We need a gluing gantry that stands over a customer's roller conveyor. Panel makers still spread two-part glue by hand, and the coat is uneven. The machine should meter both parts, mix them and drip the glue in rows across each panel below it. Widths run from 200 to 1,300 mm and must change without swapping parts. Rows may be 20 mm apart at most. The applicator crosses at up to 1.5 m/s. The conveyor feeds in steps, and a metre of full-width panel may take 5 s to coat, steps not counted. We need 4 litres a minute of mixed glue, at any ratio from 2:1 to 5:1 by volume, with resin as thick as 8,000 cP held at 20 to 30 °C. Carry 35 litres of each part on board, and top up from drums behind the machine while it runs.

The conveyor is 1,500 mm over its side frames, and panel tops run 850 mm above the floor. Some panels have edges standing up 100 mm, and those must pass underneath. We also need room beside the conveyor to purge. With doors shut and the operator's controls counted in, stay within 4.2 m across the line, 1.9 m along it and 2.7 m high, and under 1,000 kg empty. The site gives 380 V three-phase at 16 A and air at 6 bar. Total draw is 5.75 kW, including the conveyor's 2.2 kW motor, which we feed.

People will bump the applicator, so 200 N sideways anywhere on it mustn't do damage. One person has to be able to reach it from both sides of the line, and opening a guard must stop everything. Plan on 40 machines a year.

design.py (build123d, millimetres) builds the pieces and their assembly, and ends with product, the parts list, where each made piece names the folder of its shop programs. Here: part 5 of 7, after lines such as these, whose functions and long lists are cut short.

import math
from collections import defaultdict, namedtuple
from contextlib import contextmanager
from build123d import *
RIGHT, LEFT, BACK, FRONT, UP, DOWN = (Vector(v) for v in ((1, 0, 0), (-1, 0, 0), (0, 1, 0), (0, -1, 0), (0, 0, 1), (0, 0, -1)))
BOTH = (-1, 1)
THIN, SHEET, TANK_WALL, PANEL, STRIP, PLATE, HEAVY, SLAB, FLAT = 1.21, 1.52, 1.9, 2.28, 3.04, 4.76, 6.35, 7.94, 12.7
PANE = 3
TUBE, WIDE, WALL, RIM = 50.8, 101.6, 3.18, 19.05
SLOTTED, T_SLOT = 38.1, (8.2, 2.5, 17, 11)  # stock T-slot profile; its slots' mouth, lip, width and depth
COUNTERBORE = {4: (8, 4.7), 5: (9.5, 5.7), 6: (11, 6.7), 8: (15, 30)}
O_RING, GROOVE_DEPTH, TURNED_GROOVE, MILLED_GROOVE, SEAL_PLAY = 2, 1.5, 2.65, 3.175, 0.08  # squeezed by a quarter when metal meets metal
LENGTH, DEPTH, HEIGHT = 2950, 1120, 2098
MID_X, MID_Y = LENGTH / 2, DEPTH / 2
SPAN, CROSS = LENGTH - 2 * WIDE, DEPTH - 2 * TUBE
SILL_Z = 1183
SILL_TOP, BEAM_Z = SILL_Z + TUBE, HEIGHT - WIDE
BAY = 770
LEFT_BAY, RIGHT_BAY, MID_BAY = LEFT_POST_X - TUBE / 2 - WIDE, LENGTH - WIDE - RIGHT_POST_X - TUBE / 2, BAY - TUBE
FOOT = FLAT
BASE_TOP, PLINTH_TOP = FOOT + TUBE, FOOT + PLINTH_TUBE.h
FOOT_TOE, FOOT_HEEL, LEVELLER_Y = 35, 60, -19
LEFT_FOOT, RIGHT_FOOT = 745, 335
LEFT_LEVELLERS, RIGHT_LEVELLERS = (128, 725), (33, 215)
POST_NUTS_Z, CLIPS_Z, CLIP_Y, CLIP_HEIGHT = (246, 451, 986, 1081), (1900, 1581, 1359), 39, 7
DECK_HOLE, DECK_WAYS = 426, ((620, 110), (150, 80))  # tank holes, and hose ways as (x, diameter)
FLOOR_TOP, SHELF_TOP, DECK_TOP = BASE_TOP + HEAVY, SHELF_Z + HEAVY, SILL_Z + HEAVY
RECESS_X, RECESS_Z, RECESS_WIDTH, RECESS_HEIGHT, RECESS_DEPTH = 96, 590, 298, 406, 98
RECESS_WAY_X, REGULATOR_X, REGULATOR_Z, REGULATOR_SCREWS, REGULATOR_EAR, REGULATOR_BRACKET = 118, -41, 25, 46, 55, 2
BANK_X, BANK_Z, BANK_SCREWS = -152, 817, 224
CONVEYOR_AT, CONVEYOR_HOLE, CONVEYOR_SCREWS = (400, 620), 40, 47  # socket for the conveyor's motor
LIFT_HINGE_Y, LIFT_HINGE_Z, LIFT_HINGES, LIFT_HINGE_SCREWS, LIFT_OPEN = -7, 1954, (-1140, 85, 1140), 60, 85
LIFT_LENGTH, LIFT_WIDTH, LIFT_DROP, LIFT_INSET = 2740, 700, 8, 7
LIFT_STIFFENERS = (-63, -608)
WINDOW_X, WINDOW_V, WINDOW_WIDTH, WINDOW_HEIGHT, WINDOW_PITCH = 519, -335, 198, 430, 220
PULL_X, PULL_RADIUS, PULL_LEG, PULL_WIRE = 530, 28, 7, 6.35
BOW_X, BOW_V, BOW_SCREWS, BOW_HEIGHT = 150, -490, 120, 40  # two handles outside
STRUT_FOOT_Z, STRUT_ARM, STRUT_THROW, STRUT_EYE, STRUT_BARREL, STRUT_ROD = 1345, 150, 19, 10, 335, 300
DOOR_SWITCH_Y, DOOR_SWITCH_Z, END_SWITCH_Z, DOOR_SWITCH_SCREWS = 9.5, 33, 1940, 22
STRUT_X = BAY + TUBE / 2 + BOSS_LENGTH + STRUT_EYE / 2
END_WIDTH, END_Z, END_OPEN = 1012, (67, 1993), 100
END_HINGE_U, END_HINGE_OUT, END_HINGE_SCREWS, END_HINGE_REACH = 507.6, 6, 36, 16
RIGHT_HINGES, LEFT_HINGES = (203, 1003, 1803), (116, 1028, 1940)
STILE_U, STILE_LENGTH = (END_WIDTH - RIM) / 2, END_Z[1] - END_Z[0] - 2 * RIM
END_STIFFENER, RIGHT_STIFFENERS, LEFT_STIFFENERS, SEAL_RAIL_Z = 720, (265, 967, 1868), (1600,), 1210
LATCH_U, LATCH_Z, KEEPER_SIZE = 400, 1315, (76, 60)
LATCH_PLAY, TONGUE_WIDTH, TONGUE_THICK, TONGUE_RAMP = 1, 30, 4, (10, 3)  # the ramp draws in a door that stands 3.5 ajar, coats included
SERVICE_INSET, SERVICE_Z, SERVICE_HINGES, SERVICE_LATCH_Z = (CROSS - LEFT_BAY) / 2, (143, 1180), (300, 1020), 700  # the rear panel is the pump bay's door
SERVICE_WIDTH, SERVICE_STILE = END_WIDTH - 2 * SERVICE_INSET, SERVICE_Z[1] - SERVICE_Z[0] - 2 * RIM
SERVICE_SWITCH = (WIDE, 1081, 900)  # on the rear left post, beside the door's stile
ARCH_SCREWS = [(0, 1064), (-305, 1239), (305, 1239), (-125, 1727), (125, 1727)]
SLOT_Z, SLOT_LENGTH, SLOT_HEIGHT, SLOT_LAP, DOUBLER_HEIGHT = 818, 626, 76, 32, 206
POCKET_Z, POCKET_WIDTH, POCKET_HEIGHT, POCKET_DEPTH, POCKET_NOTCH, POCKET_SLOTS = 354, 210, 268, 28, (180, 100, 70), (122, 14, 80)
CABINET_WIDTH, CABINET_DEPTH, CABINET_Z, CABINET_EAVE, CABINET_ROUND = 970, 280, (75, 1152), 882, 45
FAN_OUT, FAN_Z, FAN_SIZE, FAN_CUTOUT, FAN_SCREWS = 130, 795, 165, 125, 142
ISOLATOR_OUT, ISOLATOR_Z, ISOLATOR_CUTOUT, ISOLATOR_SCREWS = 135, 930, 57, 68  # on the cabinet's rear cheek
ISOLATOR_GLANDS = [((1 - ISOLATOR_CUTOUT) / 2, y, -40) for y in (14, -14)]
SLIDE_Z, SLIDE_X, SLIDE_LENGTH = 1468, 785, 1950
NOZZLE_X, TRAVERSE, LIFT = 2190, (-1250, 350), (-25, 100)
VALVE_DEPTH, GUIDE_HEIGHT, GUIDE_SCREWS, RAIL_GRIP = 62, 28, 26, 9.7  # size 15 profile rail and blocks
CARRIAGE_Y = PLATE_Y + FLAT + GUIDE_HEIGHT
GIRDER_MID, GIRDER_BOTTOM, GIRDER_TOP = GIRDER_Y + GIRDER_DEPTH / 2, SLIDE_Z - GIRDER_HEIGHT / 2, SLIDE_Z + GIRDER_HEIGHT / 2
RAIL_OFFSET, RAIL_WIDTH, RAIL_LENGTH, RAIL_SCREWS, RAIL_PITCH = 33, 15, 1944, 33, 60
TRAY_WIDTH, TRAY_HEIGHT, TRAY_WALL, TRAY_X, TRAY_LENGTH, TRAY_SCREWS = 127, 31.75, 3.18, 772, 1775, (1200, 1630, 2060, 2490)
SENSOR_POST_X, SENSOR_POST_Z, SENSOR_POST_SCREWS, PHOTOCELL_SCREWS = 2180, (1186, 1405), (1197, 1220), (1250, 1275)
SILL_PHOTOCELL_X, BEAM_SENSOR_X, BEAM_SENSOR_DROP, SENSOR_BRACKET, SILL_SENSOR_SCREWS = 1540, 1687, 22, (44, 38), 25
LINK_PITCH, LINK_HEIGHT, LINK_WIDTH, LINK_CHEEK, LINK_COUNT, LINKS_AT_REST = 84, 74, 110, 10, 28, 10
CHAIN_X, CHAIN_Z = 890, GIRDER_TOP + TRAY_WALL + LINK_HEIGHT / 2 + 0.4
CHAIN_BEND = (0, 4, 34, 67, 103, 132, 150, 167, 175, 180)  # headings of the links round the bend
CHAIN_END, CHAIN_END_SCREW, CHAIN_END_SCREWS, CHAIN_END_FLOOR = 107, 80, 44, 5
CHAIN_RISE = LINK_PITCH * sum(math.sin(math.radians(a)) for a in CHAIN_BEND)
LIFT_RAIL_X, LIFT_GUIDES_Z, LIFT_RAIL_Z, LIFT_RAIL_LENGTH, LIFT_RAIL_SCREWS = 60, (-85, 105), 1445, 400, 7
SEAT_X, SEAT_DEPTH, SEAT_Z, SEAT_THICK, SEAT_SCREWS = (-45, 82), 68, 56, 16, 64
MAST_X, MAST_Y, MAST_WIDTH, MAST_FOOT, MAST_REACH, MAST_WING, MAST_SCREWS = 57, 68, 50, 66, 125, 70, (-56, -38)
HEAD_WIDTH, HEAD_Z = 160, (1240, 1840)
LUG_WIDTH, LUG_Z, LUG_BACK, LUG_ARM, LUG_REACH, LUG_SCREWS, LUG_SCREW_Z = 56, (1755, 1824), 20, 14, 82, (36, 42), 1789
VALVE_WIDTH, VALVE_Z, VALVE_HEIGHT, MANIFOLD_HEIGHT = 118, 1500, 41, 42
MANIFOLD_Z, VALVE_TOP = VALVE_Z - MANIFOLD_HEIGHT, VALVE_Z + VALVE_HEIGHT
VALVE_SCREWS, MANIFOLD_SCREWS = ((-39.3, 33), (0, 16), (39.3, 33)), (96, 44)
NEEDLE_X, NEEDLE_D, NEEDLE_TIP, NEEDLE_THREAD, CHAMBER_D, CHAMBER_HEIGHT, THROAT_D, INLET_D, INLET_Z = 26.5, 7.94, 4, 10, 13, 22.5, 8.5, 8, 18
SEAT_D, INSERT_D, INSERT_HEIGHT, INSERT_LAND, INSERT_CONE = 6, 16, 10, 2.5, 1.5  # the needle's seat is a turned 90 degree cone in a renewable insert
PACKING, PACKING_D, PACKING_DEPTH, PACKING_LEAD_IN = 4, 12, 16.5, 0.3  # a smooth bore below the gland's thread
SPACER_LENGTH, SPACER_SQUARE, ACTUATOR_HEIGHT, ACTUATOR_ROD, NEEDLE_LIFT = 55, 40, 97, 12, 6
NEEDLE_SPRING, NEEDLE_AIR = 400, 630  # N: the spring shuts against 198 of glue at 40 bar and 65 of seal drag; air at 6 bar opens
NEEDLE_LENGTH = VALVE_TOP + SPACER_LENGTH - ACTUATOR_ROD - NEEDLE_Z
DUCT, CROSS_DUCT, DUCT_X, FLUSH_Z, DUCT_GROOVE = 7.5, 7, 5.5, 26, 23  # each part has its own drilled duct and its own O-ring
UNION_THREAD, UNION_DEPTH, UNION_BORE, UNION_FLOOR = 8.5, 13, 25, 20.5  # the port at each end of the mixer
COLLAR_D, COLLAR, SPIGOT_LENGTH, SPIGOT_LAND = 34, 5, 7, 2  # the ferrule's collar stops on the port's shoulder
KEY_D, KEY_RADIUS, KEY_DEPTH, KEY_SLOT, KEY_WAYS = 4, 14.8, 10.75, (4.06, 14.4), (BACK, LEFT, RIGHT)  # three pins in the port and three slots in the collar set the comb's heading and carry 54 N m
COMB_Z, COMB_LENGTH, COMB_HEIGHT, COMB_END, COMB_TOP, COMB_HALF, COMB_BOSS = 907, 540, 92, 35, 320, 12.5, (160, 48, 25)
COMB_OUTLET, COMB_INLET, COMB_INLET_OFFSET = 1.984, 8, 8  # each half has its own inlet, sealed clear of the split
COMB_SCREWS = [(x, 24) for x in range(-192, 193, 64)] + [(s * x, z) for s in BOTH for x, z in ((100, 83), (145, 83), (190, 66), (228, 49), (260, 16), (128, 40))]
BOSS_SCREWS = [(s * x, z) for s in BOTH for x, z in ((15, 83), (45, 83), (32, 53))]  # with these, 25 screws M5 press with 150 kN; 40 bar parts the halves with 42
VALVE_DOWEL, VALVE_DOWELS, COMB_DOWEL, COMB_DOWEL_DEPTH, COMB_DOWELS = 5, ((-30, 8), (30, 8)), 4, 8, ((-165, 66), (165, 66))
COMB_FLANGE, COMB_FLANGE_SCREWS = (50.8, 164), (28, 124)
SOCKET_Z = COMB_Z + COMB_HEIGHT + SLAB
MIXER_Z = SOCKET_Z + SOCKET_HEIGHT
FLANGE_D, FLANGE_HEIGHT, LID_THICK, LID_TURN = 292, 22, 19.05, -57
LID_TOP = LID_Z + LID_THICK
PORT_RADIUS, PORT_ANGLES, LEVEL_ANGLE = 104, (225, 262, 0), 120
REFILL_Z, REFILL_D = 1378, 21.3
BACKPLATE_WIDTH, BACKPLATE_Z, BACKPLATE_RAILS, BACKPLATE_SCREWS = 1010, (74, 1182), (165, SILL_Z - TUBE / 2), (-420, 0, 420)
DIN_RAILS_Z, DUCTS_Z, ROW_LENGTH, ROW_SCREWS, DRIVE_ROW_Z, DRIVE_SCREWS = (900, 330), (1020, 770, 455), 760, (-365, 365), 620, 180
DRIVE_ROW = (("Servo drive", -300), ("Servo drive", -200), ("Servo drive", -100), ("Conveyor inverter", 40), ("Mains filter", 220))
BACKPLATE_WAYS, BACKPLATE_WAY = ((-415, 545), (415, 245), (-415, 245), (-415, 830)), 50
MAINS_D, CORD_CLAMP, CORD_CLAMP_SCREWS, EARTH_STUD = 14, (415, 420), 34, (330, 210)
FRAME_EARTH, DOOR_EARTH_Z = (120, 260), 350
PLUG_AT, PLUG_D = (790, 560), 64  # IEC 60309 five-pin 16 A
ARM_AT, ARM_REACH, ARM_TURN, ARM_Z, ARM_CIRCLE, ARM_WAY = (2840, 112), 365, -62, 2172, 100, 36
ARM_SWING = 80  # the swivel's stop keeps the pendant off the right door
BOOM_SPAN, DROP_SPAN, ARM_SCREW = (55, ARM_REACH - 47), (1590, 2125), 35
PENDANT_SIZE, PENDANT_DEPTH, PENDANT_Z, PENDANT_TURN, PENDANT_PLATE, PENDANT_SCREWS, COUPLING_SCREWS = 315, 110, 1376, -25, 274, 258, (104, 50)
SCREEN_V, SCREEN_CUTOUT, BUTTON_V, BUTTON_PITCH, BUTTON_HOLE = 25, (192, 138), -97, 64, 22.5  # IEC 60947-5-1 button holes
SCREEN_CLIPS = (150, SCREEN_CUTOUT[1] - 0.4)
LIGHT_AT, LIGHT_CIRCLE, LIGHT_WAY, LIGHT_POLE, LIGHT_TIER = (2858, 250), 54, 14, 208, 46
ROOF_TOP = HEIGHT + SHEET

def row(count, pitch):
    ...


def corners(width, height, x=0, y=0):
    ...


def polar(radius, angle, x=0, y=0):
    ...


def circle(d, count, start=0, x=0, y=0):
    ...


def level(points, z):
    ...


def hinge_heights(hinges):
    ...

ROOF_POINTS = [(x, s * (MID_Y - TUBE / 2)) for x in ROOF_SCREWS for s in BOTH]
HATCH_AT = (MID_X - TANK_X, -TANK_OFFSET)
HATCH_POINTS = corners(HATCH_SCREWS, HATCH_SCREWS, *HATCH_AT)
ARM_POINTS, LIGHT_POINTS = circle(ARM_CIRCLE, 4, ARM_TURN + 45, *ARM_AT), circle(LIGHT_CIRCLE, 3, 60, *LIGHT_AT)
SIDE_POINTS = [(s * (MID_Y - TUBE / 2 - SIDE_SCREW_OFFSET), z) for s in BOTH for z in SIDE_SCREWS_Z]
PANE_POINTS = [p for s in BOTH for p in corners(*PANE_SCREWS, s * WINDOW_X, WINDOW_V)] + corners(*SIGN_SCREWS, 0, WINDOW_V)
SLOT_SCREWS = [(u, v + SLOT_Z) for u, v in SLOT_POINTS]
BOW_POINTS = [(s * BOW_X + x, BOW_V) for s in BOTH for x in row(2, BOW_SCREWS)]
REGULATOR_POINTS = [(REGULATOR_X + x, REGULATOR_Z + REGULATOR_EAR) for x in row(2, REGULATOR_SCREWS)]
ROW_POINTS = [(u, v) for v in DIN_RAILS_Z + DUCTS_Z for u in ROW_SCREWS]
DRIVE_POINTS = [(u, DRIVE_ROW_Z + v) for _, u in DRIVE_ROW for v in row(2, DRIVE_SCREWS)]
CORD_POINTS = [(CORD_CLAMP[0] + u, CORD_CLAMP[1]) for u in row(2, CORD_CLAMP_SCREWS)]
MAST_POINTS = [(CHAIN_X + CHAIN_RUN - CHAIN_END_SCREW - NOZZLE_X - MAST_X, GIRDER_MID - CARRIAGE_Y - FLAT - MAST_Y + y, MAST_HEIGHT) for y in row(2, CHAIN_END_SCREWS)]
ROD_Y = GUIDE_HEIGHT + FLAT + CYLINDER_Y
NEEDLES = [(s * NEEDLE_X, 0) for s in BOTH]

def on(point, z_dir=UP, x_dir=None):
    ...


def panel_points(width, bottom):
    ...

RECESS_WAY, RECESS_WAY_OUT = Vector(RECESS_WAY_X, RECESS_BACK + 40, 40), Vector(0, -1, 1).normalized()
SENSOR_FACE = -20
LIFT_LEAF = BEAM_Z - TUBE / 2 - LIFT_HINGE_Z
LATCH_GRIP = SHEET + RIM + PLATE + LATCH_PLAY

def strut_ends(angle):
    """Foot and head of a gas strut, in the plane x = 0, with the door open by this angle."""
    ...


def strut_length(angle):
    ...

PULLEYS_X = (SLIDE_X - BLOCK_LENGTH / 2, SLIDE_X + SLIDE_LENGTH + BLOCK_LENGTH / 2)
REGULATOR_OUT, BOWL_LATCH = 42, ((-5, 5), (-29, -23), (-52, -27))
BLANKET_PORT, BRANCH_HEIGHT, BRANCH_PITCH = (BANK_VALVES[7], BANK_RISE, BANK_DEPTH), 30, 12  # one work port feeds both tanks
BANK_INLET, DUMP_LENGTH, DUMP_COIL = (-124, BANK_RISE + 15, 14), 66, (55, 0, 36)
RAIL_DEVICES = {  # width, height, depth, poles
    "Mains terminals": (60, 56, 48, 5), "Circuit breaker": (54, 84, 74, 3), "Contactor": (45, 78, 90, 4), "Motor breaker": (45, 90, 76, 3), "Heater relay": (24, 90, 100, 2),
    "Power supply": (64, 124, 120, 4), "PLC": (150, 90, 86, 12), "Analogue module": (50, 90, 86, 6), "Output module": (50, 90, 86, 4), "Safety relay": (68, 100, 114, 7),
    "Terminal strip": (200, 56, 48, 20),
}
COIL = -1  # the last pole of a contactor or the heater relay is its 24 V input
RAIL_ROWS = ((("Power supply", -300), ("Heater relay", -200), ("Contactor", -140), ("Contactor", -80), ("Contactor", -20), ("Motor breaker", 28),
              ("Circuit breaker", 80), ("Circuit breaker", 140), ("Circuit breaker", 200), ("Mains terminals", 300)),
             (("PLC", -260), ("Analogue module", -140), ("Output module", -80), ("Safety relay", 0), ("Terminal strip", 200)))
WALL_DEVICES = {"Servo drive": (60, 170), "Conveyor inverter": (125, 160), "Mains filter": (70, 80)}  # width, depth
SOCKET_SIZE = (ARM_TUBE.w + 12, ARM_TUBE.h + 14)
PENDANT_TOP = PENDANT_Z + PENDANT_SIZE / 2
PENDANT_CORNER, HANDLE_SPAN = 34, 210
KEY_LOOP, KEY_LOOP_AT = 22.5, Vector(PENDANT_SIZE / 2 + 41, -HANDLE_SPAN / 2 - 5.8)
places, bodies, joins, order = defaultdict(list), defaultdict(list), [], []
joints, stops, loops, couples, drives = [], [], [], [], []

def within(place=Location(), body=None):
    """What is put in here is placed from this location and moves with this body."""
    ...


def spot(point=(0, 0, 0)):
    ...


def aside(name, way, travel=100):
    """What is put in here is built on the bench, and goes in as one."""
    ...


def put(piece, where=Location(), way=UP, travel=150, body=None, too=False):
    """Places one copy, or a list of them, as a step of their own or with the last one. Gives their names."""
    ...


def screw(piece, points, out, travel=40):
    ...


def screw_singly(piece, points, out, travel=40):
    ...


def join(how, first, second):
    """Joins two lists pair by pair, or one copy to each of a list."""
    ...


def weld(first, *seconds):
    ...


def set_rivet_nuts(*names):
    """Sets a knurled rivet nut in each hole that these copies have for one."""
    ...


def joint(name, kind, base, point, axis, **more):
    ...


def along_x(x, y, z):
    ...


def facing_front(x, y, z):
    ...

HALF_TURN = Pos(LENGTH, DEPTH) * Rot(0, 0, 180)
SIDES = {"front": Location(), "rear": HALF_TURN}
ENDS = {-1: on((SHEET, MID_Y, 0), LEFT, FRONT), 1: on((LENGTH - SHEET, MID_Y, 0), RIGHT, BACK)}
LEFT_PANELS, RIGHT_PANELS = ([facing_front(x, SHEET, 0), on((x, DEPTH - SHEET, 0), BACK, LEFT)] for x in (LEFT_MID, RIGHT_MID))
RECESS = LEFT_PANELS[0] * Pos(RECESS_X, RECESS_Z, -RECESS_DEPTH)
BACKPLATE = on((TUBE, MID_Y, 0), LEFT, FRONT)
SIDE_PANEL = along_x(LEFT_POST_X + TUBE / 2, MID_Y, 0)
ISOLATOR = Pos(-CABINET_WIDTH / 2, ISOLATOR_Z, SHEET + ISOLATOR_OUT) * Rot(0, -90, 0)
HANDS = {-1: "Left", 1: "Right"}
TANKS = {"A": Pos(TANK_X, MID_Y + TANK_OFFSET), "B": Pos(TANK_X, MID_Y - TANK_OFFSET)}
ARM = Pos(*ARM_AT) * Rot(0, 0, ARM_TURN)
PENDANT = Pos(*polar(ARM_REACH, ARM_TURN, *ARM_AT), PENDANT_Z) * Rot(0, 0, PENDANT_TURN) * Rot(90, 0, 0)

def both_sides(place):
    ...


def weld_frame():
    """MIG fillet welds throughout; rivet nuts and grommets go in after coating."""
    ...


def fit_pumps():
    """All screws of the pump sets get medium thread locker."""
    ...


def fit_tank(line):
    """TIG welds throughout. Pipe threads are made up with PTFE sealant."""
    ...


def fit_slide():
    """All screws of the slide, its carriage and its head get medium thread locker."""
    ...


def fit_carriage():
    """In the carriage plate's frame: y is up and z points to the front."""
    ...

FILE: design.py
def fit_head():
    """From the nozzle's axis. Elbows, plug and flush valve come with face seals to ISO 1179. A cylinder is screwed tight once its needle, on the seat, has centred it."""
    with aside("head plate", DOWN, 380):
        plate = put("Head plate", facing_front(0, VALVE_DEPTH / 2 + FLAT, HEAD_Z[0]))
        join("press", screw("Dowel 5x20", [(x, VALVE_DEPTH / 2 + 12, VALVE_Z + z) for x, z in VALVE_DOWELS], FRONT), plate)
        put("Lift rail", [on((s * LIFT_RAIL_X, VALVE_DEPTH / 2 + FLAT, LIFT_RAIL_Z), BACK, UP) for s in BOTH], BACK)
        screw("Cap screw M4x20", [(s * LIFT_RAIL_X, VALVE_DEPTH / 2 + FLAT + RAIL_GRIP, LIFT_RAIL_Z + z) for s in BOTH for z in row(LIFT_RAIL_SCREWS, RAIL_PITCH)[::2]], BACK)
    put("Lift lug", Pos(0, VALVE_DEPTH / 2 + FLAT, LUG_Z[1]), UP, 100)
    screw("Cap screw M5x16", [(x, VALVE_DEPTH / 2 + COUNTERBORE[5][1], z) for x, z in corners(*LUG_SCREWS, 0, LUG_SCREW_Z)], FRONT)
    screw("Rod nut", [(0, VALVE_DEPTH / 2 + FLAT + ROD_Y, LUG_Z[1])], UP)
    with aside("valve", FRONT, 150):
        put("Valve body", Pos(0, 0, VALVE_Z))
        for line, place in zip(TANKS, level(NEEDLES, VALVE_Z)):
            with within(Pos(place)), aside(f"seat {line}", DOWN, 40):
                put("Valve seat")
                put("Seat seal", Pos(0, 0, INSERT_LAND + TURNED_GROOVE / 2), DOWN, 20)
        with aside("manifold", DOWN, 40):
            manifold = put("Manifold", Pos(0, 0, MANIFOLD_Z))
            for way in KEY_WAYS:
                join("press", screw("Dowel 4x16", [way * KEY_RADIUS + UP * (MANIFOLD_Z + KEY_DEPTH)], way), manifold)
            screw("Duct plug", [(-VALVE_WIDTH / 2, 0, MANIFOLD_Z + FLUSH_Z)], LEFT)
            screw("Duct seal", level(NEEDLES, VALVE_Z - GROOVE_DEPTH / 2), UP)
        screw("Cap screw M5x45", level(corners(*MANIFOLD_SCREWS), MANIFOLD_Z + COUNTERBORE[5][1]), DOWN, 60)
        for s, name in zip(BOTH, ("Resin elbow", "Hardener elbow")):
            put(name, on((s * VALVE_WIDTH / 2, 0, VALVE_Z + INLET_Z), RIGHT * s, UP), RIGHT * s)
        flush = on((VALVE_WIDTH / 2, 0, MANIFOLD_Z + FLUSH_Z), RIGHT, UP)
        put("Flush valve", flush, RIGHT)
        put("Flush actuator", flush, too=True)
        put("Needle packing", [Pos(s * NEEDLE_X, 0, VALVE_TOP - PACKING_DEPTH) for s in BOTH])
        put("Gland", [Pos(s * NEEDLE_X, 0, VALVE_TOP) for s in BOTH])
        for s, line in zip(BOTH, TANKS):
            with within(Pos(s * NEEDLE_X, 0, VALVE_TOP + SPACER_LENGTH) * Rot(0, 0, 90 - 90 * s)):
                needle = f"needle {line}"
                screw("Valve spacer", level(corners(SPACER_SQUARE, SPACER_SQUARE), -SPACER_LENGTH), UP)
                with aside(f"actuator {line}", UP, 150):
                    cylinder = [put("Valve cylinder"), put("Valve piston", body=needle, too=True)]
                    put("Needle", Pos(0, 0, -ACTUATOR_ROD - NEEDLE_LENGTH), DOWN, body=needle)
                screw("Cap screw M5x100", level(corners(SPACER_SQUARE, SPACER_SQUARE), ACTUATOR_HEIGHT - COUNTERBORE[5][1]), UP, 120)
                joint(needle, "slide", "lift", (0, 0, 0), UP, range=(0, NEEDLE_LIFT))
                drives.append({"joint": needle, "by": cylinder, "rated": NEEDLE_AIR - NEEDLE_SPRING, "peak": NEEDLE_AIR - NEEDLE_SPRING, "speed": 100})
    screw("Cap screw M5x65", [(x, COUNTERBORE[5][1] - VALVE_DEPTH / 2, VALVE_Z + z) for x, z in VALVE_SCREWS], FRONT, 80)


def fit_mixer():
    """Each union nut draws a keyed collar onto its shoulder, so that seal, height and heading come back after a change of the element."""
    with aside("mixer", DOWN, 100):
        pipe = put("Mixer tube", Pos(0, 0, MIXER_Z))
        for z, inward in ((MANIFOLD_Z + UNION_DEPTH, DOWN), (MIXER_Z - UNION_DEPTH, UP)):
            with within(on((0, 0, z), inward, BACK)):
                put("Mixer nut", Pos(0, 0, COLLAR), DOWN, 60)
                weld(put("Mixer ferrule", way=DOWN, travel=40), pipe)
                put("Mixer seal", Pos(0, 0, SPIGOT_LAND + TURNED_GROOVE / 2 - SPIGOT_LENGTH), DOWN, 20)
    put("Mixer element", Pos(0, 0, MIXER_Z - UNION_FLOOR), DOWN, 470)
    with aside("comb", DOWN, 100):
        for s, name in zip(BOTH, ("left", "right")):
            with within(on((0, 0, COMB_Z), RIGHT * s, BACK * s)), aside(f"{name} comb half", UP, 40):
                half = put("Comb half")
                join("press", screw("Dowel 4x16", [(*COMB_DOWELS[1], COMB_DOWEL_DEPTH)], DOWN), half)
        for size, points, x in (("M5x35", COMB_SCREWS, COMB_HALF), ("M5x60", BOSS_SCREWS, COMB_BOSS[2])):
            screw(f"Cap screw {size}", [(-x, y, COMB_Z + z) for y, z in points], LEFT, 70)
            screw("Nut M5", [(x, y, COMB_Z + z) for y, z in points], RIGHT)
        screw("Comb seal", [(s * COMB_INLET_OFFSET, 0, COMB_Z + COMB_HEIGHT - GROOVE_DEPTH / 2) for s in BOTH], UP)
        with aside("comb neck", UP, 100):
            neck = put("Comb socket", Pos(0, 0, SOCKET_Z))
            weld(put("Comb flange", Pos(0, 0, SOCKET_Z - SLAB), DOWN), neck)
            for way in KEY_WAYS:
                join("press", screw("Dowel 4x10", [way * KEY_RADIUS + UP * (MIXER_Z - KEY_DEPTH)], way), neck)
        screw("Button screw M6x20", level(corners(*COMB_FLANGE_SCREWS), SOCKET_Z), UP)


def chain_headings(shift):
    """Each link's heading with the bend moved on by this many links; the top run tilts to meet the carriage."""
    def bend(at):
        k = min(max(math.floor(at), 0), len(CHAIN_BEND) - 2)
        return CHAIN_BEND[k] + (CHAIN_BEND[k + 1] - CHAIN_BEND[k]) * min(max(at - k, 0), 1)

    shape, low, high = [bend(k - shift - LINK_COUNT + len(CHAIN_BEND)) for k in range(LINK_COUNT)], 0.8, 1.2
    for _ in range(40):
        factor = (low + high) / 2
        low, high = (factor, high) if chain_pivots([factor * a for a in shape])[-1][1] > CHAIN_Z + CHAIN_RISE else (low, factor)
    return [factor * a for a in shape]


def chain_pivots(headings):
    pivots = [(CHAIN_X, CHAIN_Z)]
    for angle in headings:
        pivots.append(polar(LINK_PITCH, angle, *pivots[-1]))
    return pivots


def link_bends(headings):
    return [b - a for a, b in zip([0] + headings, headings)]


HEADINGS = chain_headings(0)
LINKS = [Pos(x, GIRDER_MID, z) * Rot(0, -angle, 0) for (x, z), angle in zip(chain_pivots(HEADINGS), HEADINGS + [180])]
LINK_BODIES = ["frame"] * LINKS_AT_REST + [f"link {k + 1}" for k in range(LINKS_AT_REST, LINK_COUNT)] + ["traverse"]  # the first links are hinged too, but never leave the tray


def fit_chain():
    put("Chain tray", along_x(TRAY_X, GIRDER_MID, GIRDER_TOP), RIGHT, 2300)
    screw("Button screw M5x12", [(x, GIRDER_MID, GIRDER_TOP + TRAY_WALL) for x in TRAY_SCREWS], UP)
    with aside("cable chain", [UP * 5, RIGHT * 2300]):
        put("Chain anchor", LINKS[0])
        for k, (place, body, before) in enumerate(zip(LINKS, LINK_BODIES, ["frame"] + LINK_BODIES)):
            with within(place):
                put("Chain link" if k < LINK_COUNT else "Chain driver", way=RIGHT, travel=LINK_PITCH, body=body)
                for s in BOTH:
                    put("Chain pin", on((0, s * LINK_WIDTH / 2, 0), BACK * s), BACK * s, 20, before)
                if LINKS_AT_REST <= k < LINK_COUNT:
                    bent, back = link_bends(HEADINGS)[k], 0.15 if k == LINKS_AT_REST else 8 if k == LINK_COUNT - 1 else 1
                    joint(body, "hinge", before, (0, 0, 0), FRONT, limp=True, range=(-back - bent, 40 - bent))  # stops inside the links hold the top run straight
    screw("Button screw M6x16", [(CHAIN_X - CHAIN_END_SCREW, GIRDER_MID + y, GIRDER_TOP + TRAY_WALL + CHAIN_END_FLOOR) for y in row(2, CHAIN_END_SCREWS)], UP)
    loops.append({"between": LINK_BODIES[-2:], "at": list(LINKS[-1].position), "axis": list(BACK)})  # its weight keeps the bend rolling along the tray
    with within(Pos(NOZZLE_X + MAST_X, CARRIAGE_Y + FLAT + MAST_Y, SLIDE_Z + SEAT_Z + SEAT_THICK), "traverse"):
        screw("Button screw M6x20", [(x, y, z + CHAIN_END_FLOOR) for x, y, z in MAST_POINTS], UP)
        screw("Nut M6", [(x, y, z - SLAB) for x, y, z in MAST_POINTS], DOWN)


def fit_controls():
    with within(BACKPLATE * Pos(0, 0, PANEL)):
        with aside("backplate", UP, 300):
            plate = put("Backplate", Pos(0, 0, -PANEL))
            set_rivet_nuts(plate)
            join("snap", screw("Backplate grommet", level(BACKPLATE_WAYS, 0), UP), plate)
            join("glue", put("Backplate skirt"), plate)
            rails = put("DIN rail", [Pos(0, v) for v in DIN_RAILS_Z])
            put("Wiring duct", [Pos(0, v) for v in DUCTS_Z])
            for rail, v, devices in zip(rails, DIN_RAILS_Z, RAIL_ROWS):
                join("clamp", [put(name, Pos(u, v), RIGHT, ROW_LENGTH) for name, u in devices], rail)
            for name, u in DRIVE_ROW:
                put(name, Pos(u, DRIVE_ROW_Z))
            put("Cord clamp", Pos(*CORD_CLAMP))
            put("Earth tag", Pos(*EARTH_STUD))
            screw("Button screw M5x12", [(u, v, 1 if v in DIN_RAILS_Z else 2) for u, v in ROW_POINTS] + level(DRIVE_POINTS + CORD_POINTS, 3) + level([EARTH_STUD], 1), UP)
        screw("Button screw M6x16", [(u, v, 0) for u in BACKPLATE_SCREWS for v in BACKPLATE_RAILS], UP)
    with within(Pos(SENSOR_POST_X, TUBE + SLOTTED / 2)):
        put("Sensor post", Pos(0, 0, SENSOR_POST_Z[0]), BACK)
        screw("Cap screw M5x40", [(0, SLOTTED / 2 - T_SLOT[3], z) for z in SENSOR_POST_SCREWS], BACK, 60)
        for z in PHOTOCELL_SCREWS:
            put("Slot nut", along_x(T_SLOT[1] - SLOTTED / 2, 0, z), travel=180)
        put("Photocell", on((-SLOTTED / 2, 0, sum(PHOTOCELL_SCREWS) / 2), LEFT, FRONT), LEFT)
        screw("Cap screw M4x20", [(-SLOTTED / 2 - 12, 0, z) for z in PHOTOCELL_SCREWS], LEFT)
    put("Photocell", on((SILL_PHOTOCELL_X, TUBE / 2, SILL_Z), DOWN, BACK), DOWN)
    screw("Cap screw M4x20", [(SILL_PHOTOCELL_X + x, TUBE / 2, SILL_Z - 12) for x in row(2, SILL_SENSOR_SCREWS)], DOWN)
    with within(Pos(BEAM_SENSOR_X, TUBE / 2, SILL_Z)):
        put("Sensor bracket", way=DOWN)
        screw("Button screw M4x12", [(x, 0, -STRIP) for x in row(2, SILL_SENSOR_SCREWS)], DOWN)
        screw("Barrel sensor", [(0, SENSOR_FACE, -BEAM_SENSOR_DROP)], FRONT, 80)
        screw("Sensor nut", [(0, SENSOR_FACE + STRIP, -BEAM_SENSOR_DROP)], BACK, 80)
    for place in both_sides(along_x(MID_X + TUBE / 2, DOOR_SWITCH_Y, SILL_TOP + DOOR_SWITCH_Z)) + [on((x, TUBE, END_SWITCH_Z), BACK, UP) for x in (WIDE / 2, LENGTH - WIDE / 2)] + [along_x(*SERVICE_SWITCH)]:
        with within(place):
            put("Door switch")
            screw("Cap screw M4x20", [(0, y, 12) for y in row(2, DOOR_SWITCH_SCREWS)], UP)
    for number, s in enumerate(BOTH, 1):
        join("glue", put("Cable clip", [on((MID_X + s * SPAN / 2, CLIP_Y, z), LEFT * s, BACK) for z in CLIPS_Z], LEFT * s, 20), f"Corner post-{number}")


def fit_pendant():
    for side, name in zip(SIDES.values(), ("Right roof", "Left roof")):
        with within(side * Pos(MID_X, MID_Y, HEIGHT)):
            with aside(name.lower(), UP):
                roof = put(name)
                if name == "Left roof":
                    join("press", screw("Clinch nut M5", level(HATCH_POINTS, 0), DOWN), roof)
                    put("Roof hatch", Pos(*HATCH_AT, SHEET))
                    screw("Button screw M5x8", level(HATCH_POINTS, 2 * SHEET), UP)
            screw("Button screw M5x12", level(ROOF_POINTS, SHEET), UP)
    for name, way in (("Light way bush", LIGHT_AT), ("Arm way bush", ARM_AT)):
        join("press", put(name, Pos(*way, HEIGHT - SLAB), DOWN, 20), "Roof pad-1")
    put("Light stand", Pos(*LIGHT_AT, ROOF_TOP))
    for k, name in enumerate(("Pale light tier", "Amber light tier", "Pale light tier")):
        put(name, Pos(*LIGHT_AT, ROOF_TOP + LIGHT_POLE + k * LIGHT_TIER), too=True)
    screw("Cap screw M4x12", level(LIGHT_POINTS, ROOF_TOP + 4), UP)
    with within(ARM, "pendant arm"):
        swivel = [put("Arm base", Pos(0, 0, ROOF_TOP), body="frame"), put("Arm swivel", Pos(0, 0, ARM_Z), too=True)]
        put("Cap screw M6x16", [Pos(x, y, ROOF_TOP + 8) for x, y in circle(ARM_CIRCLE, 4, 45)], body="frame")
        joint("pendant arm", "hinge", "frame", (0, 0, ARM_Z), UP, range=(0, ARM_SWING), holds_by=swivel)
        with aside("boom", RIGHT, 150):
            set_rivet_nuts(put("Arm boom", along_x(BOOM_SPAN[0], 0, ARM_Z)))
        put("Arm elbow", Pos(ARM_REACH, 0, ARM_Z), RIGHT)
        with aside("drop", DOWN, 150):
            set_rivet_nuts(put("Arm drop", on((ARM_REACH, 0, DROP_SPAN[0]), UP, BACK)))
        coupling = [put("Coupling socket", Pos(ARM_REACH, 0, PENDANT_TOP), DOWN),
                    put("Coupling flange", Pos(ARM_REACH, 0, PENDANT_TOP) * Rot(0, 0, PENDANT_TURN - ARM_TURN), body="pendant", too=True)]
        grips = ((BOOM_SPAN[0] + ARM_SCREW, ARM_Z), (BOOM_SPAN[1] - ARM_SCREW, ARM_Z), (ARM_REACH, DROP_SPAN[0] + ARM_SCREW), (ARM_REACH, DROP_SPAN[1] - ARM_SCREW))
        for s in BOTH:
            screw("Button screw M5x16", [(x, s * SOCKET_SIZE[0] / 2, z) for x, z in grips], BACK * s)
        joint("pendant", "hinge", "pendant arm", (ARM_REACH, 0, PENDANT_TOP), UP, range=(0, 90), holds_by=coupling)
    with within(PENDANT, "pendant"):
        edge, face = PENDANT_SIZE / 2, PENDANT_DEPTH / 2 - 4
        with aside("pendant box", FRONT, 100):
            put("Pendant frame")
            put("Pendant corner", [Rot(0, 0, 90 * k) * Pos(edge, edge) for k in range(4)], too=True)
            for s in BOTH:
                put("Pendant handle", Pos(s * edge, 0) * Rot(0, 90 * s, 0), RIGHT * s)
                screw("Cap screw M6x16", [(s * (edge + 6), y, 0) for y in row(2, HANDLE_SPAN)], RIGHT * s, 90)
            put("Pendant face", Pos(0, 0, face))
            with within(Pos(0, SCREEN_V, face + PANEL)):
                panel = put("Touch panel")
                join("glue", put("Touch screen", too=True), panel)
                for s in BOTH:
                    join("clamp", put("Panel clip", [Pos(x, s * SCREEN_CLIPS[1] / 2) * Rot(0, 0, 90 - 90 * s) for x in row(2, SCREEN_CLIPS[0])], [BACK * (6 * s), DOWN * 150]), panel)
            for name, x, angle in zip(("Selector switch", "Start button", "Selector switch", "Stop button"), row(4, BUTTON_PITCH), (-45, 0, 45, 0)):
                put(name, Pos(x, BUTTON_V, face + PANEL) * Rot(0, 0, angle))
            screw("Ring nut", [(x, BUTTON_V, face) for x in row(4, BUTTON_PITCH)], DOWN, 120)
            put("Pendant back", Pos(0, 0, -face - PANEL), DOWN)
            for s in BOTH:
                screw("Button screw M4x10", level(corners(PENDANT_SCREWS, PENDANT_SCREWS), s * (face + PANEL)), UP * s)
        screw("Cap screw M6x16", [(x, edge + 6, z) for x, z in corners(*COUPLING_SCREWS)], BACK)
        keys = put("Door keys", Pos(KEY_LOOP_AT + FRONT * (KEY_LOOP - 3)))
        cord = join("tie", put("Key cord", on(KEY_LOOP_AT, RIGHT), None), "Pendant handle-2")
        join("linked", keys, cord)


def fit_panels():
    with within(SIDE_PANEL):
        with aside("side panel", UP):
            put("Side panel")
            put("Conveyor socket", Pos(*CONVEYOR_AT, SHEET))
            for piece, z, out in (("Button screw M4x12", SHEET + 5, UP), ("Nut M4", 0, DOWN)):
                screw(piece, level(corners(CONVEYOR_SCREWS, CONVEYOR_SCREWS, *CONVEYOR_AT), z), out)
        screw("Button screw M5x12", level(SIDE_POINTS, SHEET), UP)
    with aside("air panel", FRONT, 200):
        panel = put("Front panel", LEFT_PANELS[0])
        with within(RECESS):
            cheeks = weld(put("Recess cheek", [along_x(x, 0, 0) for x in (-RECESS_WIDTH / 2 - SHEET, RECESS_WIDTH / 2)], DOWN), panel)
            back = weld(put("Recess back", way=DOWN), cheeks)
            join("snap", screw("Recess grommet", [RECESS_WAY], RECESS_WAY_OUT), back)
            with within(Pos(REGULATOR_X, REGULATOR_Z, REGULATOR_OUT) * Rot(-90, 0, 0)), aside("air unit", FRONT, 150):
                put("Filter regulator")
                put("Bowl latch", too=True)
                for name in ("Regulator collar", "Regulator knob"):
                    put(name, Pos(0, 0, 36), too=True)
                for s in BOTH:
                    put("Air elbow", on((s * 28, 0, 0), RIGHT * s, DOWN), RIGHT * s)
                put("Pressure switch", facing_front(8, -28, 4), FRONT)
            screw("Button screw M5x10", level(REGULATOR_POINTS, REGULATOR_BRACKET), UP)
            screw("Nut M5", level(REGULATOR_POINTS, -SHEET), DOWN)
        with within(LEFT_PANELS[0] * Pos(BANK_X, BANK_Z)):
            with within(Rot(0, 180, 0)), aside("valve bank", UP):
                put("Solenoid bank")
                put("Dump valve", on(BANK_INLET, LEFT, BACK), LEFT)
                put("Air branch", Pos(BLANKET_PORT), travel=40)
            screw("Washer M10", [(x, 0, SHEET) for x in row(2, BANK_SCREWS)], UP)
            screw("Button screw M10x16", [(x, 0, SHEET + 2) for x in row(2, BANK_SCREWS)], UP)
    for place, out in zip(RIGHT_PANELS, (FRONT, BACK)):
        put("Narrow panel", place, out)
    for panels, width, bottom in ((LEFT_PANELS[:1], LEFT_BAY, PLINTH_TOP), (RIGHT_PANELS, RIGHT_BAY, BASE_TOP)):
        for place in panels:
            with within(place):
                screw("Button screw M5x8", level(panel_points(width, bottom), SHEET), UP)


def fit_latch(name, side, latch_z=LATCH_Z, inset=0):
    with within(Pos(side * (inset - LATCH_U), latch_z, SHEET)):
        lock = [put(f"{HANDS[side]} latch housing"), put(f"{HANDS[side]} latch handle", body=f"{name} latch", too=True)]
        screw("Ring nut", [(0, 0, -SHEET)], DOWN)
    return lock


def hang_door(name, side, hinges, skin, lock, latch_z=LATCH_Z, inset=0):
    door, latch, spindle = f"{name} door", f"{name} latch", (side * (inset - LATCH_U), latch_z)
    hinge_places = [on((side * (END_HINGE_U - inset), z, SHEET + END_HINGE_OUT), BACK * side, UP) for z in hinges]
    with within(body=door):
        for place in hinge_places:
            base = put("End hinge base", place, body="frame")
            put("End hinge leaf", place, too=True)
        screw("Button screw M5x16", [(side * (STILE_U - inset), z, SHEET + 5) for z in hinge_heights(hinges)], UP)
    screw("Button screw M5x16", [(side * (END_HINGE_U + END_HINGE_REACH - inset), z, SHEET + 5) for z in hinge_heights(hinges)], UP)
    with within(Pos(*spindle, SHEET - LATCH_GRIP - TONGUE_THICK), latch):
        put("Latch tongue", Rot(0, 0, 90 + 90 * side), DOWN, 80)
        screw("Button screw M5x10", [(0, 0, 0)], DOWN, 80)
    stops.append({"joint": door, "at": END_OPEN, "between": [skin, base]})
    joint(door, "hinge", "frame", hinge_places[1].position, BACK * side, range=(0, END_OPEN), after={latch: 90}, holds_by="hand")
    joint(latch, "hinge", door, (*spindle, 0), UP * side, range=(0, 90), holds_by=lock)


def fit_isolator():
    with within(ISOLATOR):
        switch = [put("Main isolator"), put("Isolator handle", body="isolator", too=True)]
        screw("Button screw M4x10", level(corners(ISOLATOR_SCREWS, ISOLATOR_SCREWS), -SHEET), DOWN)
        screw_singly("Cable gland", ISOLATOR_GLANDS, LEFT)
    return switch


def fit_end_door(side, hinges, stiffeners):
    hand, name, inside = HANDS[side], HANDS[side].lower(), -RIM / 2
    with within(body=f"{name} door"), aside(f"{name} door", UP, 300):
        skin = put(f"{hand} door skin")
        rails = weld(put("Door rail", [along_x(-END_WIDTH / 2, z, inside) for z in (END_Z[0] + RIM / 2, END_Z[1] - RIM / 2)], DOWN), skin)
        stiles = [(f"{hand} hinge stile", side * STILE_U), ("Door stile", -side * STILE_U)] + [("Door stile", u) for u in row(2, END_STIFFENER + RIM) if side > 0]
        for piece, u in stiles:
            weld(put(piece, on((u, END_Z[0] + RIM, inside), BACK, LEFT), DOWN), skin, rails)
        weld(put("Door stiffener", [along_x(-END_STIFFENER / 2, z, inside) for z in stiffeners], DOWN), skin)
        if side > 0:
            weld(put("Document pocket", Pos(0, POCKET_Z, -POCKET_DEPTH), DOWN), skin)
            weld(put("Slot doubler", Pos(0, SLOT_Z, -THIN), DOWN), skin)
            set_rivet_nuts("Right hinge stile-1")
            put("Arch pane", Pos(0, 0, SHEET))
            put("Slot pane", Pos(0, SLOT_Z, SHEET))
            for piece, points in (("Button screw M4x8", ARCH_SCREWS), ("Button screw M4x10", SLOT_SCREWS)):
                screw(piece, level(points, SHEET + PANE), UP)
            screw("Nut M4", level(ARCH_SCREWS, 0) + level(SLOT_SCREWS, -THIN), DOWN)
        else:
            weld(put("Seal rail", along_x(RIM - END_WIDTH / 2, SEAL_RAIL_Z, inside), DOWN), skin)
            wrap = weld(put("Cabinet wrap", Pos(0, 0, SHEET)), skin)
            for s, piece in zip(BOTH, ("Switch cheek", "Cabinet cheek")):
                weld(put(piece, along_x(s * (CABINET_WIDTH - SHEET) / 2 - SHEET / 2, 0, SHEET), RIGHT * s), wrap, skin)
            set_rivet_nuts("Left hinge stile-1")
            with within(on((RIM / 2 - STILE_U, DOOR_EARTH_Z, inside), RIGHT, UP)):
                put("Earth tag", travel=30)
                screw("Button screw M5x12", [(0, 0, 1)], UP)
            for s, piece in zip(BOTH, ("Exit filter", "Filter fan")):
                with within(Pos(s * CABINET_WIDTH / 2, FAN_Z, SHEET + FAN_OUT) * Rot(0, 90 * s, 0)):
                    put(piece)
                    screw("Button screw M4x10", level(corners(FAN_SCREWS, FAN_SCREWS), -SHEET), DOWN)
            switch = fit_isolator()
        lock = fit_latch(name, side)
    hang_door(name, side, hinges, skin, lock)
    if side < 0:
        joint("isolator", "hinge", f"{name} door", ISOLATOR.position, LEFT, range=(0, 90), holds_by=switch)


def fit_service_door():
    """It opens on the flush pot's filler, the ball valves and the strainers."""
    with within(body="service door"), aside("service door", UP, 300):
        skin = put("Rear panel")
        rails = weld(put("Service rail", [along_x(-SERVICE_WIDTH / 2, z, -RIM / 2) for z in (SERVICE_Z[0] + RIM / 2, SERVICE_Z[1] - RIM / 2)], DOWN), skin)
        for s, piece in zip(BOTH, ("Service hinge stile", "Service stile")):
            weld(put(piece, on((s * (STILE_U - SERVICE_INSET), SERVICE_Z[0] + RIM, -RIM / 2), BACK, LEFT), DOWN), skin, rails)
        set_rivet_nuts("Service hinge stile-1")
        lock = fit_latch("service", -1, SERVICE_LATCH_Z, SERVICE_INSET)
    hang_door("service", -1, SERVICE_HINGES, skin, lock, SERVICE_LATCH_Z, SERVICE_INSET)


def fit_lift_door(name, angle, **more):
    door, axis = f"{name} door", Pos(MID_X, LIFT_HINGE_Y, LIFT_HINGE_Z)
    leaf, hinge_screws = axis * Rot(-angle, 0, 0), [u + x for u in LIFT_HINGES for x in row(2, LIFT_HINGE_SCREWS)]
    for u in LIFT_HINGES:
        put("Lift hinge base", axis * Pos(u, 0))
        put("Lift hinge leaf", leaf * Pos(u, 0), body=door, too=True)
    screw("Button screw M5x16", [(MID_X + u, -5, LIFT_HINGE_Z + LIFT_LEAF) for u in hinge_screws], FRONT)
    with within(leaf * facing_front(0, -LIFT_INSET - RIM, 0), door):
        top, bottom, inside = -LIFT_DROP - RIM / 2, -LIFT_DROP - LIFT_WIDTH + RIM / 2, -RIM / 2
        with aside(door, UP, 60):
            skin = put("Lift door skin")
            rims = weld([put(piece, along_x(-LIFT_LENGTH / 2, v, inside), DOWN) for piece, v in (("Lift hinge tube", top), ("Lift edge tube", bottom))], skin)
            ends = weld(put("Lift end tube", [on((s * (LIFT_LENGTH - RIM) / 2, bottom + RIM / 2, inside), BACK, LEFT) for s in BOTH], DOWN), skin, *rims)
            stiffeners = weld(put("Lift stiffener", [along_x(RIM - LIFT_LENGTH / 2, v, inside) for v in LIFT_STIFFENERS], DOWN), skin, *ends)
            ribs = [on((s * (STRUT_X - (STRUT_EYE + SLAB) / 2) - SLAB / 2, 0, 0), RIGHT, DOWN) for s in BOTH]
            weld(put("Strut rib", ribs, DOWN), skin, *stiffeners)
            weld(put("Pull loop", [on((s * PULL_X, bottom, -RIM), DOWN, RIGHT) for s in BOTH], DOWN), rims[1])
            set_rivet_nuts(rims[0])
            put("Window pane", [Pos(s * WINDOW_X, WINDOW_V, THIN) for s in BOTH])
            put("Blue pane", Pos(0, WINDOW_V, -PANE), DOWN)
            screw("Button screw M4x8", level(PANE_POINTS[:-4], THIN + PANE) + level(PANE_POINTS[-4:], THIN), UP)
            screw("Nut M4", level(PANE_POINTS[:-4], 0) + level(PANE_POINTS[-4:], -PANE), DOWN)
            put("Bow handle", [Pos(s * BOW_X, BOW_V, THIN) for s in BOTH])
            screw("Button screw M5x10", level(BOW_POINTS, 0), DOWN)
            join("glue", screw("Door buffer", [(s * BAY, bottom, -RIM) for s in BOTH], DOWN), rims[1])
        screw_singly("Button screw M5x16", [(u, top, -RIM - 5) for u in hinge_screws], DOWN, 140)
    foot_pin, head_pin = strut_ends(angle)
    line, struts = (head_pin - foot_pin).normalized(), []
    for s, hand in zip(BOTH, ("left", "right")):
        with within(Pos(MID_X + s * STRUT_X, 0)):
            barrel, piston = f"{name} {hand} strut", f"{name} {hand} strut rod"
            kind = "Locking strut" if s < 0 else "Strut"  # one lock a door, so that one person can free it
            struts = [put(f"{kind} barrel", on(foot_pin, line, RIGHT), FRONT if angle else BACK, 100, barrel), put(f"{kind} rod", on(head_pin, line, RIGHT), body=piston, too=True)]
            screw("Strut pivot", [foot_pin + LEFT * (s * STRUT_EYE / 2)], RIGHT * s)
            put("Strut pivot", on(head_pin + LEFT * (s * STRUT_EYE / 2), RIGHT * s), RIGHT * s, 40, door)
            joint(barrel, "hinge", "frame", foot_pin, RIGHT)
            joint(piston, "slide", barrel, head_pin, line, range=[strut_length(a) - strut_length(angle) for a in (0, LIFT_OPEN)])
            loops.append({"between": [piston, door], "at": list(spot(head_pin)), "axis": list(RIGHT)})
    joint(door, "hinge", "frame", axis.position, LEFT, range=(-angle, LIFT_OPEN - angle), holds_by=struts, **more)  # 150 N m against 117 when open, past centre when shut


def fit_levellers():
    xs = LEFT_LEVELLERS + tuple(LENGTH - RIGHT_FOOT + x for x in RIGHT_LEVELLERS)
    for y in (LEVELLER_Y, DEPTH - LEVELLER_Y):
        put("Nut M12", [Pos(x, y, FOOT) for x in xs])
        put("Levelling bolt", [Pos(x, y, 60) for x in xs])

def assemble():
    weld_frame()
    fit_pumps()
    for line, place in TANKS.items():
        with within(place):
            fit_tank(line)
    fit_slide()
    with within(facing_front(NOZZLE_X, CARRIAGE_Y + FLAT, SLIDE_Z), "traverse"):
        fit_carriage()
    with within(Pos(NOZZLE_X, MID_Y), "lift"):
        fit_head()
        fit_mixer()
    fit_chain()
    fit_controls()
    with within(LEFT_PANELS[1]):
        fit_service_door()
    fit_panels()
    fit_lift_door("front", LIFT_OPEN, after={"pendant arm": 60})  # the pendant is swung out of the door's way first
    with within(HALF_TURN):
        fit_lift_door("rear", 0)
    for side, hinges, stiffeners in ((-1, LEFT_HINGES, LEFT_STIFFENERS), (1, RIGHT_HINGES, RIGHT_STIFFENERS)):
        with within(ENDS[side]):
            fit_end_door(side, hinges, stiffeners)
    fit_pendant()
    fit_levellers()
    put("Mains plug", on((*PLUG_AT, PLUG_D / 2), BACK, LEFT))


def copies(piece, shape):
    return [place * shape for place in places[piece]]


# Cables and hoses

BLACK_LEAD, GREY_LEAD, BLUE_WIRE, PALE_TUBE, RED_HOSE, BLUE_TUBE, BRAID = (
    "black rubber", "#8a8d94 plastic", "#1f3f9a plastic", "#ecebe6 plastic", "#e03a30 plastic", "#1565d8 plastic", "#4d5260 plastic")
EARTH_WIRE, NEUTRAL_WIRE = "#8db82a plastic", "#6fb4e8 plastic"
CABLE_BEND = 5  # radius in diameters
RISER_X, TANK_RISER_X = (x for x, _ in DECK_WAYS)
MOTOR_WAY, MAINS_WAY, SIGNAL_WAY, POWER_WAY = ((BACKPLATE * Pos(u, v)).position for u, v in BACKPLATE_WAYS)
LOOM_Y, LOOM_Z, GIRDER_WAY_Y, GIRDER_WAY_Z, BEAM_WAY = 1030, 800, 799, 51, (LENGTH - TUBE - 14, 2022)
TRUNKS = {  # lines along which cables lie side by side
    "motors": [MOTOR_WAY + LEFT * 250, MOTOR_WAY + RIGHT * 150],
    "signals": [SIGNAL_WAY + LEFT * 70, SIGNAL_WAY + RIGHT * 65, (128, LOOM_Y, 350), (128, LOOM_Y, LOOM_Z)],
    "riser": [(RISER_X, MID_Y, LOOM_Z), (RISER_X, MID_Y, SILL_TOP + 20)],
    "tank riser": [(TANK_RISER_X, MID_Y, LOOM_Z + 90), (TANK_RISER_X, MID_Y, REFILL_Z)],
    "girder floor": [(x, GIRDER_WAY_Y, SLIDE_Z - GIRDER_WAY_Z) for x in (RISER_X, PULLEYS_X[1] + 30)],
    "girder roof": [(x, GIRDER_WAY_Y, SLIDE_Z + GIRDER_WAY_Z) for x in (RISER_X + 30, PULLEYS_X[1] + 20)] + [(2843, 1040, 1640), (2843, 1040, 1960), (BEAM_WAY[0], 960, BEAM_WAY[1]), (BEAM_WAY[0], 400, BEAM_WAY[1])],
}
lanes = defaultdict(list)


def at(place, *point):
    return (place * Pos(*point)).position


def legs(points):
    return [(b - a).normalized() for a, b in zip(points, points[1:])]


def trunk(name, d):
    """Corners along a trunk, in the free lane that lies nearest to its middle."""
    line = [Vector(p) for p in TRUNKS[name]]
    ways, grid = legs(line), sorted(((u, v) for u in range(-50, 51) for v in range(-50, 51)), key=lambda p: math.hypot(*p))
    lane = next(p for p in grid if all(math.dist(p, q) >= (d + other) / 2 for q, other in lanes[name]))
    lanes[name].append((lane, d))
    points = [at(on(line[0], ways[0]), *lane)]
    for corner, before, after in zip(line[1:], ways, ways[1:] + ways[-1:]):
        points.append(points[-1] + before * ((corner - points[-1]).dot(before + after) / before.dot(before + after)))
    return points


def laid(d, route, bend=CABLE_BEND):
    """Rounds a route's corners. A body's name in the route says what carries the corners after it."""
    body, carriers, points = "frame", [], []
    for item in route:
        if isinstance(item, str):
            body = item
        else:
            carriers.append(body)
            points.append(Vector(item))
    ways = legs(points)
    turns = [0] + [math.tan(math.radians(a.get_angle(b)) / 2) for a, b in zip(ways, ways[1:])] + [0]
    room = [0.98 * (b - a).length / max(first + second, 0.01) for a, b, first, second in zip(points, points[1:], turns, turns[1:])]
    through = []
    for k, (carrier, point, before, after) in enumerate(zip(carriers, points, ways[:1] + ways, ways + ways[-1:])):
        setback = turns[k] * min(bend * d, *room[max(k - 1, 0):k + 1])
        marks = [(point - before * setback, before), (point + after * setback, after)] if setback > 1 else [(point, after)]
        through += [[carrier, [round(v, 2) for v in mark], [round(v, 4) for v in way]] for mark, way in marks]
    return through


def cable(d, finish, *route, bend=CABLE_BEND):
    return {"d": d, "finish": finish, "through": laid(d, route, bend)}


def plug(place, point, way, length=50):
    """The last two corners of a cable that ends square on a face."""
    return [at(place, Vector(point) + way * length), at(place, Vector(point))]


def on_plate(u, v, w):
    return at(BACKPLATE, u, v, w + PANEL)


def terminal(name, side, pole, copy=0, duct=True, reach=16):
    """From a rail device's terminal into the wiring duct beside it."""
    u, v = [(u, v) for v, devices in zip(DIN_RAILS_Z, RAIL_ROWS) for device, u in devices if device == name][copy]
    width, height, depth, poles = RAIL_DEVICES[name]
    u, v = u + row(poles, width / poles)[pole], v + side * (height / 2 - 8)
    to = min(DUCTS_Z, key=lambda z: abs(z - v)) if duct else v + side * 55
    return [on_plate(u, v, depth - 24), on_plate(u, v, depth + reach), on_plate(u, to, depth + reach)] + [on_plate(u, to + 3 * (pole % 5 - 2), 10 + 4 * (pole % 4))] * duct


def socket(drive, side, v, duct=None, reach=45):
    """From a plug of a drive, the inverter or the filter, and on into a wiring duct."""
    name, u = DRIVE_ROW[drive]
    width, depth = WALL_DEVICES[name]
    u, v = u + side * width / 4, DRIVE_ROW_Z - 25 + v
    return [on_plate(u, v, depth + 10), on_plate(u, v, depth + reach)] + ([on_plate(u, duct, depth + reach), on_plate(u, duct, 24 + 6 * side)] if duct else [])


def cabinet_wires():
    def wire(finish, start, end, *between):
        return cable(4, finish, *start, *between, *end[::-1])

    def round_rail(u, *ducts):
        return [on_plate(u, v, 20) for v in ducts]

    def to_isolator(k, duct):
        """From a duct's end, in a hanging loop across the door's hinge."""
        x, z = -20 - 18 * k, 700 - 25 * k
        end = plug(ENDS[-1] * ISOLATOR, Vector(ISOLATOR_GLANDS[k]) + RIGHT * 9, LEFT, 80 - 22 * k)
        return [on_plate(-ROW_LENGTH / 2 + 110, duct, 20), on_plate(-ROW_LENGTH / 2 + 70, duct, 60), (x, 925, duct), (x, 925, z), "left door", (end[0].X, end[0].Y, z), *end]

    (high, middle, low), edge = DUCTS_Z, ROW_LENGTH / 2 + 12
    at_once, delayed, report = (terminal("Safety relay", 1, pole) for pole in range(3))
    mains = [*[(socket(4, -1, 20 * k - 20, middle), terminal("Circuit breaker", -1, 0, k)) for k in range(2)],
             (terminal("Circuit breaker", -1, 1, 1), terminal("Circuit breaker", -1, 2, 2)),
             (terminal("Circuit breaker", 1, 0, 0), terminal("Power supply", 1, 1)), (terminal("Circuit breaker", 1, 2, 0), terminal("Heater relay", 1, 0)),
             *[(terminal("Circuit breaker", 1, k, copy), terminal("Contactor", 1, k, k)) for k, copy in ((0, 1), (2, 2))],
             (terminal("Circuit breaker", 1, 1, 2), terminal("Motor breaker", 1, 1)), (terminal("Motor breaker", -1, 1), terminal("Contactor", -1, 1, 1)),
             *[(terminal("Contactor", -1, 2 - k, 0), socket(k, 1, 25, middle)) for k in range(3)], (terminal("Contactor", -1, 0, 2), socket(3, 1, 25, middle))]
    control = [*[(terminal("Terminal strip", 1, k + 1), terminal(name, 1, -1)) for k, name in enumerate(("PLC", "Analogue module", "Safety relay"))],
               (terminal("PLC", 1, 10), terminal("Analogue module", 1, 2)), (terminal("Analogue module", 1, 3), terminal("Output module", 1, 1)),
               *[(terminal("PLC", 1, pole), socket(k, 1, -25, low)) for k, pole in enumerate((9, 2, 3, 4))],
               (at_once, terminal("Output module", 1, -1)), (report, terminal("PLC", 1, 7)),
               *[(contact, socket(k, -1, v, low, reach)) for contact, v, reach in ((at_once, -18, 40), (delayed, -28, 32)) for k in range(4)]]
    coils = [(terminal("Contactor", -1, COIL, 0), delayed), (terminal("Contactor", -1, COIL, 1), terminal("Output module", 1, 0)), (terminal("Contactor", -1, COIL, 2), delayed),
             (terminal("Heater relay", -1, COIL), terminal("PLC", 1, 0)), (terminal("Power supply", -1, 1), terminal("Terminal strip", 1, 0))]
    returns = [(terminal(name, 1, COIL, copy), terminal("Power supply", 1, 3)) for name, copy in (("Heater relay", 0), *(("Contactor", k) for k in range(3)))]
    return [cable(10, BLACK_LEAD, *terminal("Mains terminals", 1, 1, reach=30)[:-1], *to_isolator(0, high)[1:], bend=3),
            cable(10, BLACK_LEAD, *socket(4, 1, 20, middle), *to_isolator(1, middle), bend=3),
            *[wire(BLACK_LEAD, *ends) for ends in mains], *[wire(BLUE_WIRE, *ends) for ends in control + returns],
            *[wire(BLUE_WIRE, *ends, *round_rail(-edge - 60 - 5 * k, middle, low)) for k, ends in enumerate(coils)],
            wire(NEUTRAL_WIRE, socket(4, -1, 20, middle), terminal("Terminal strip", 1, 15), *round_rail(edge - 5, middle, low)),
            wire(EARTH_WIRE, terminal("Mains terminals", 1, 4), terminal("Terminal strip", 1, 19), *round_rail(edge + 4, high, low)),
            cable(4, EARTH_WIRE, *terminal("Terminal strip", -1, 19)[:2], on_plate(EARTH_STUD[0], EARTH_STUD[1] + 80, 60), *plug(BACKPLATE, (EARTH_STUD[0], EARTH_STUD[1] + 19, PANEL + 3.5), BACK, 60)),
            cable(4, EARTH_WIRE, *terminal("Terminal strip", -1, 18)[:2], MAINS_WAY + (-65, 14, 0), (FRAME_EARTH[0], MAINS_WAY.Y + 14, MAINS_WAY.Z),
                  *plug(Pos(*FRAME_EARTH, FLOOR_TOP), (0, -19, 3.5), FRONT, 70)),
            cable(4, EARTH_WIRE, *terminal("Terminal strip", -1, 17, duct=False), (20, 420, 215), (20, 900, 215), (20, 980, 170), "left door",
                  *plug(ENDS[-1], (RIM / 2 - STILE_U + 3.5, DOOR_EARTH_Z - 19, -RIM / 2), FRONT, 110))]


def lid_port(line, angle):
    return TANKS[line] * Rot(0, 0, LID_TURN + angle) * Pos(PORT_RADIUS, 0, LID_TOP)
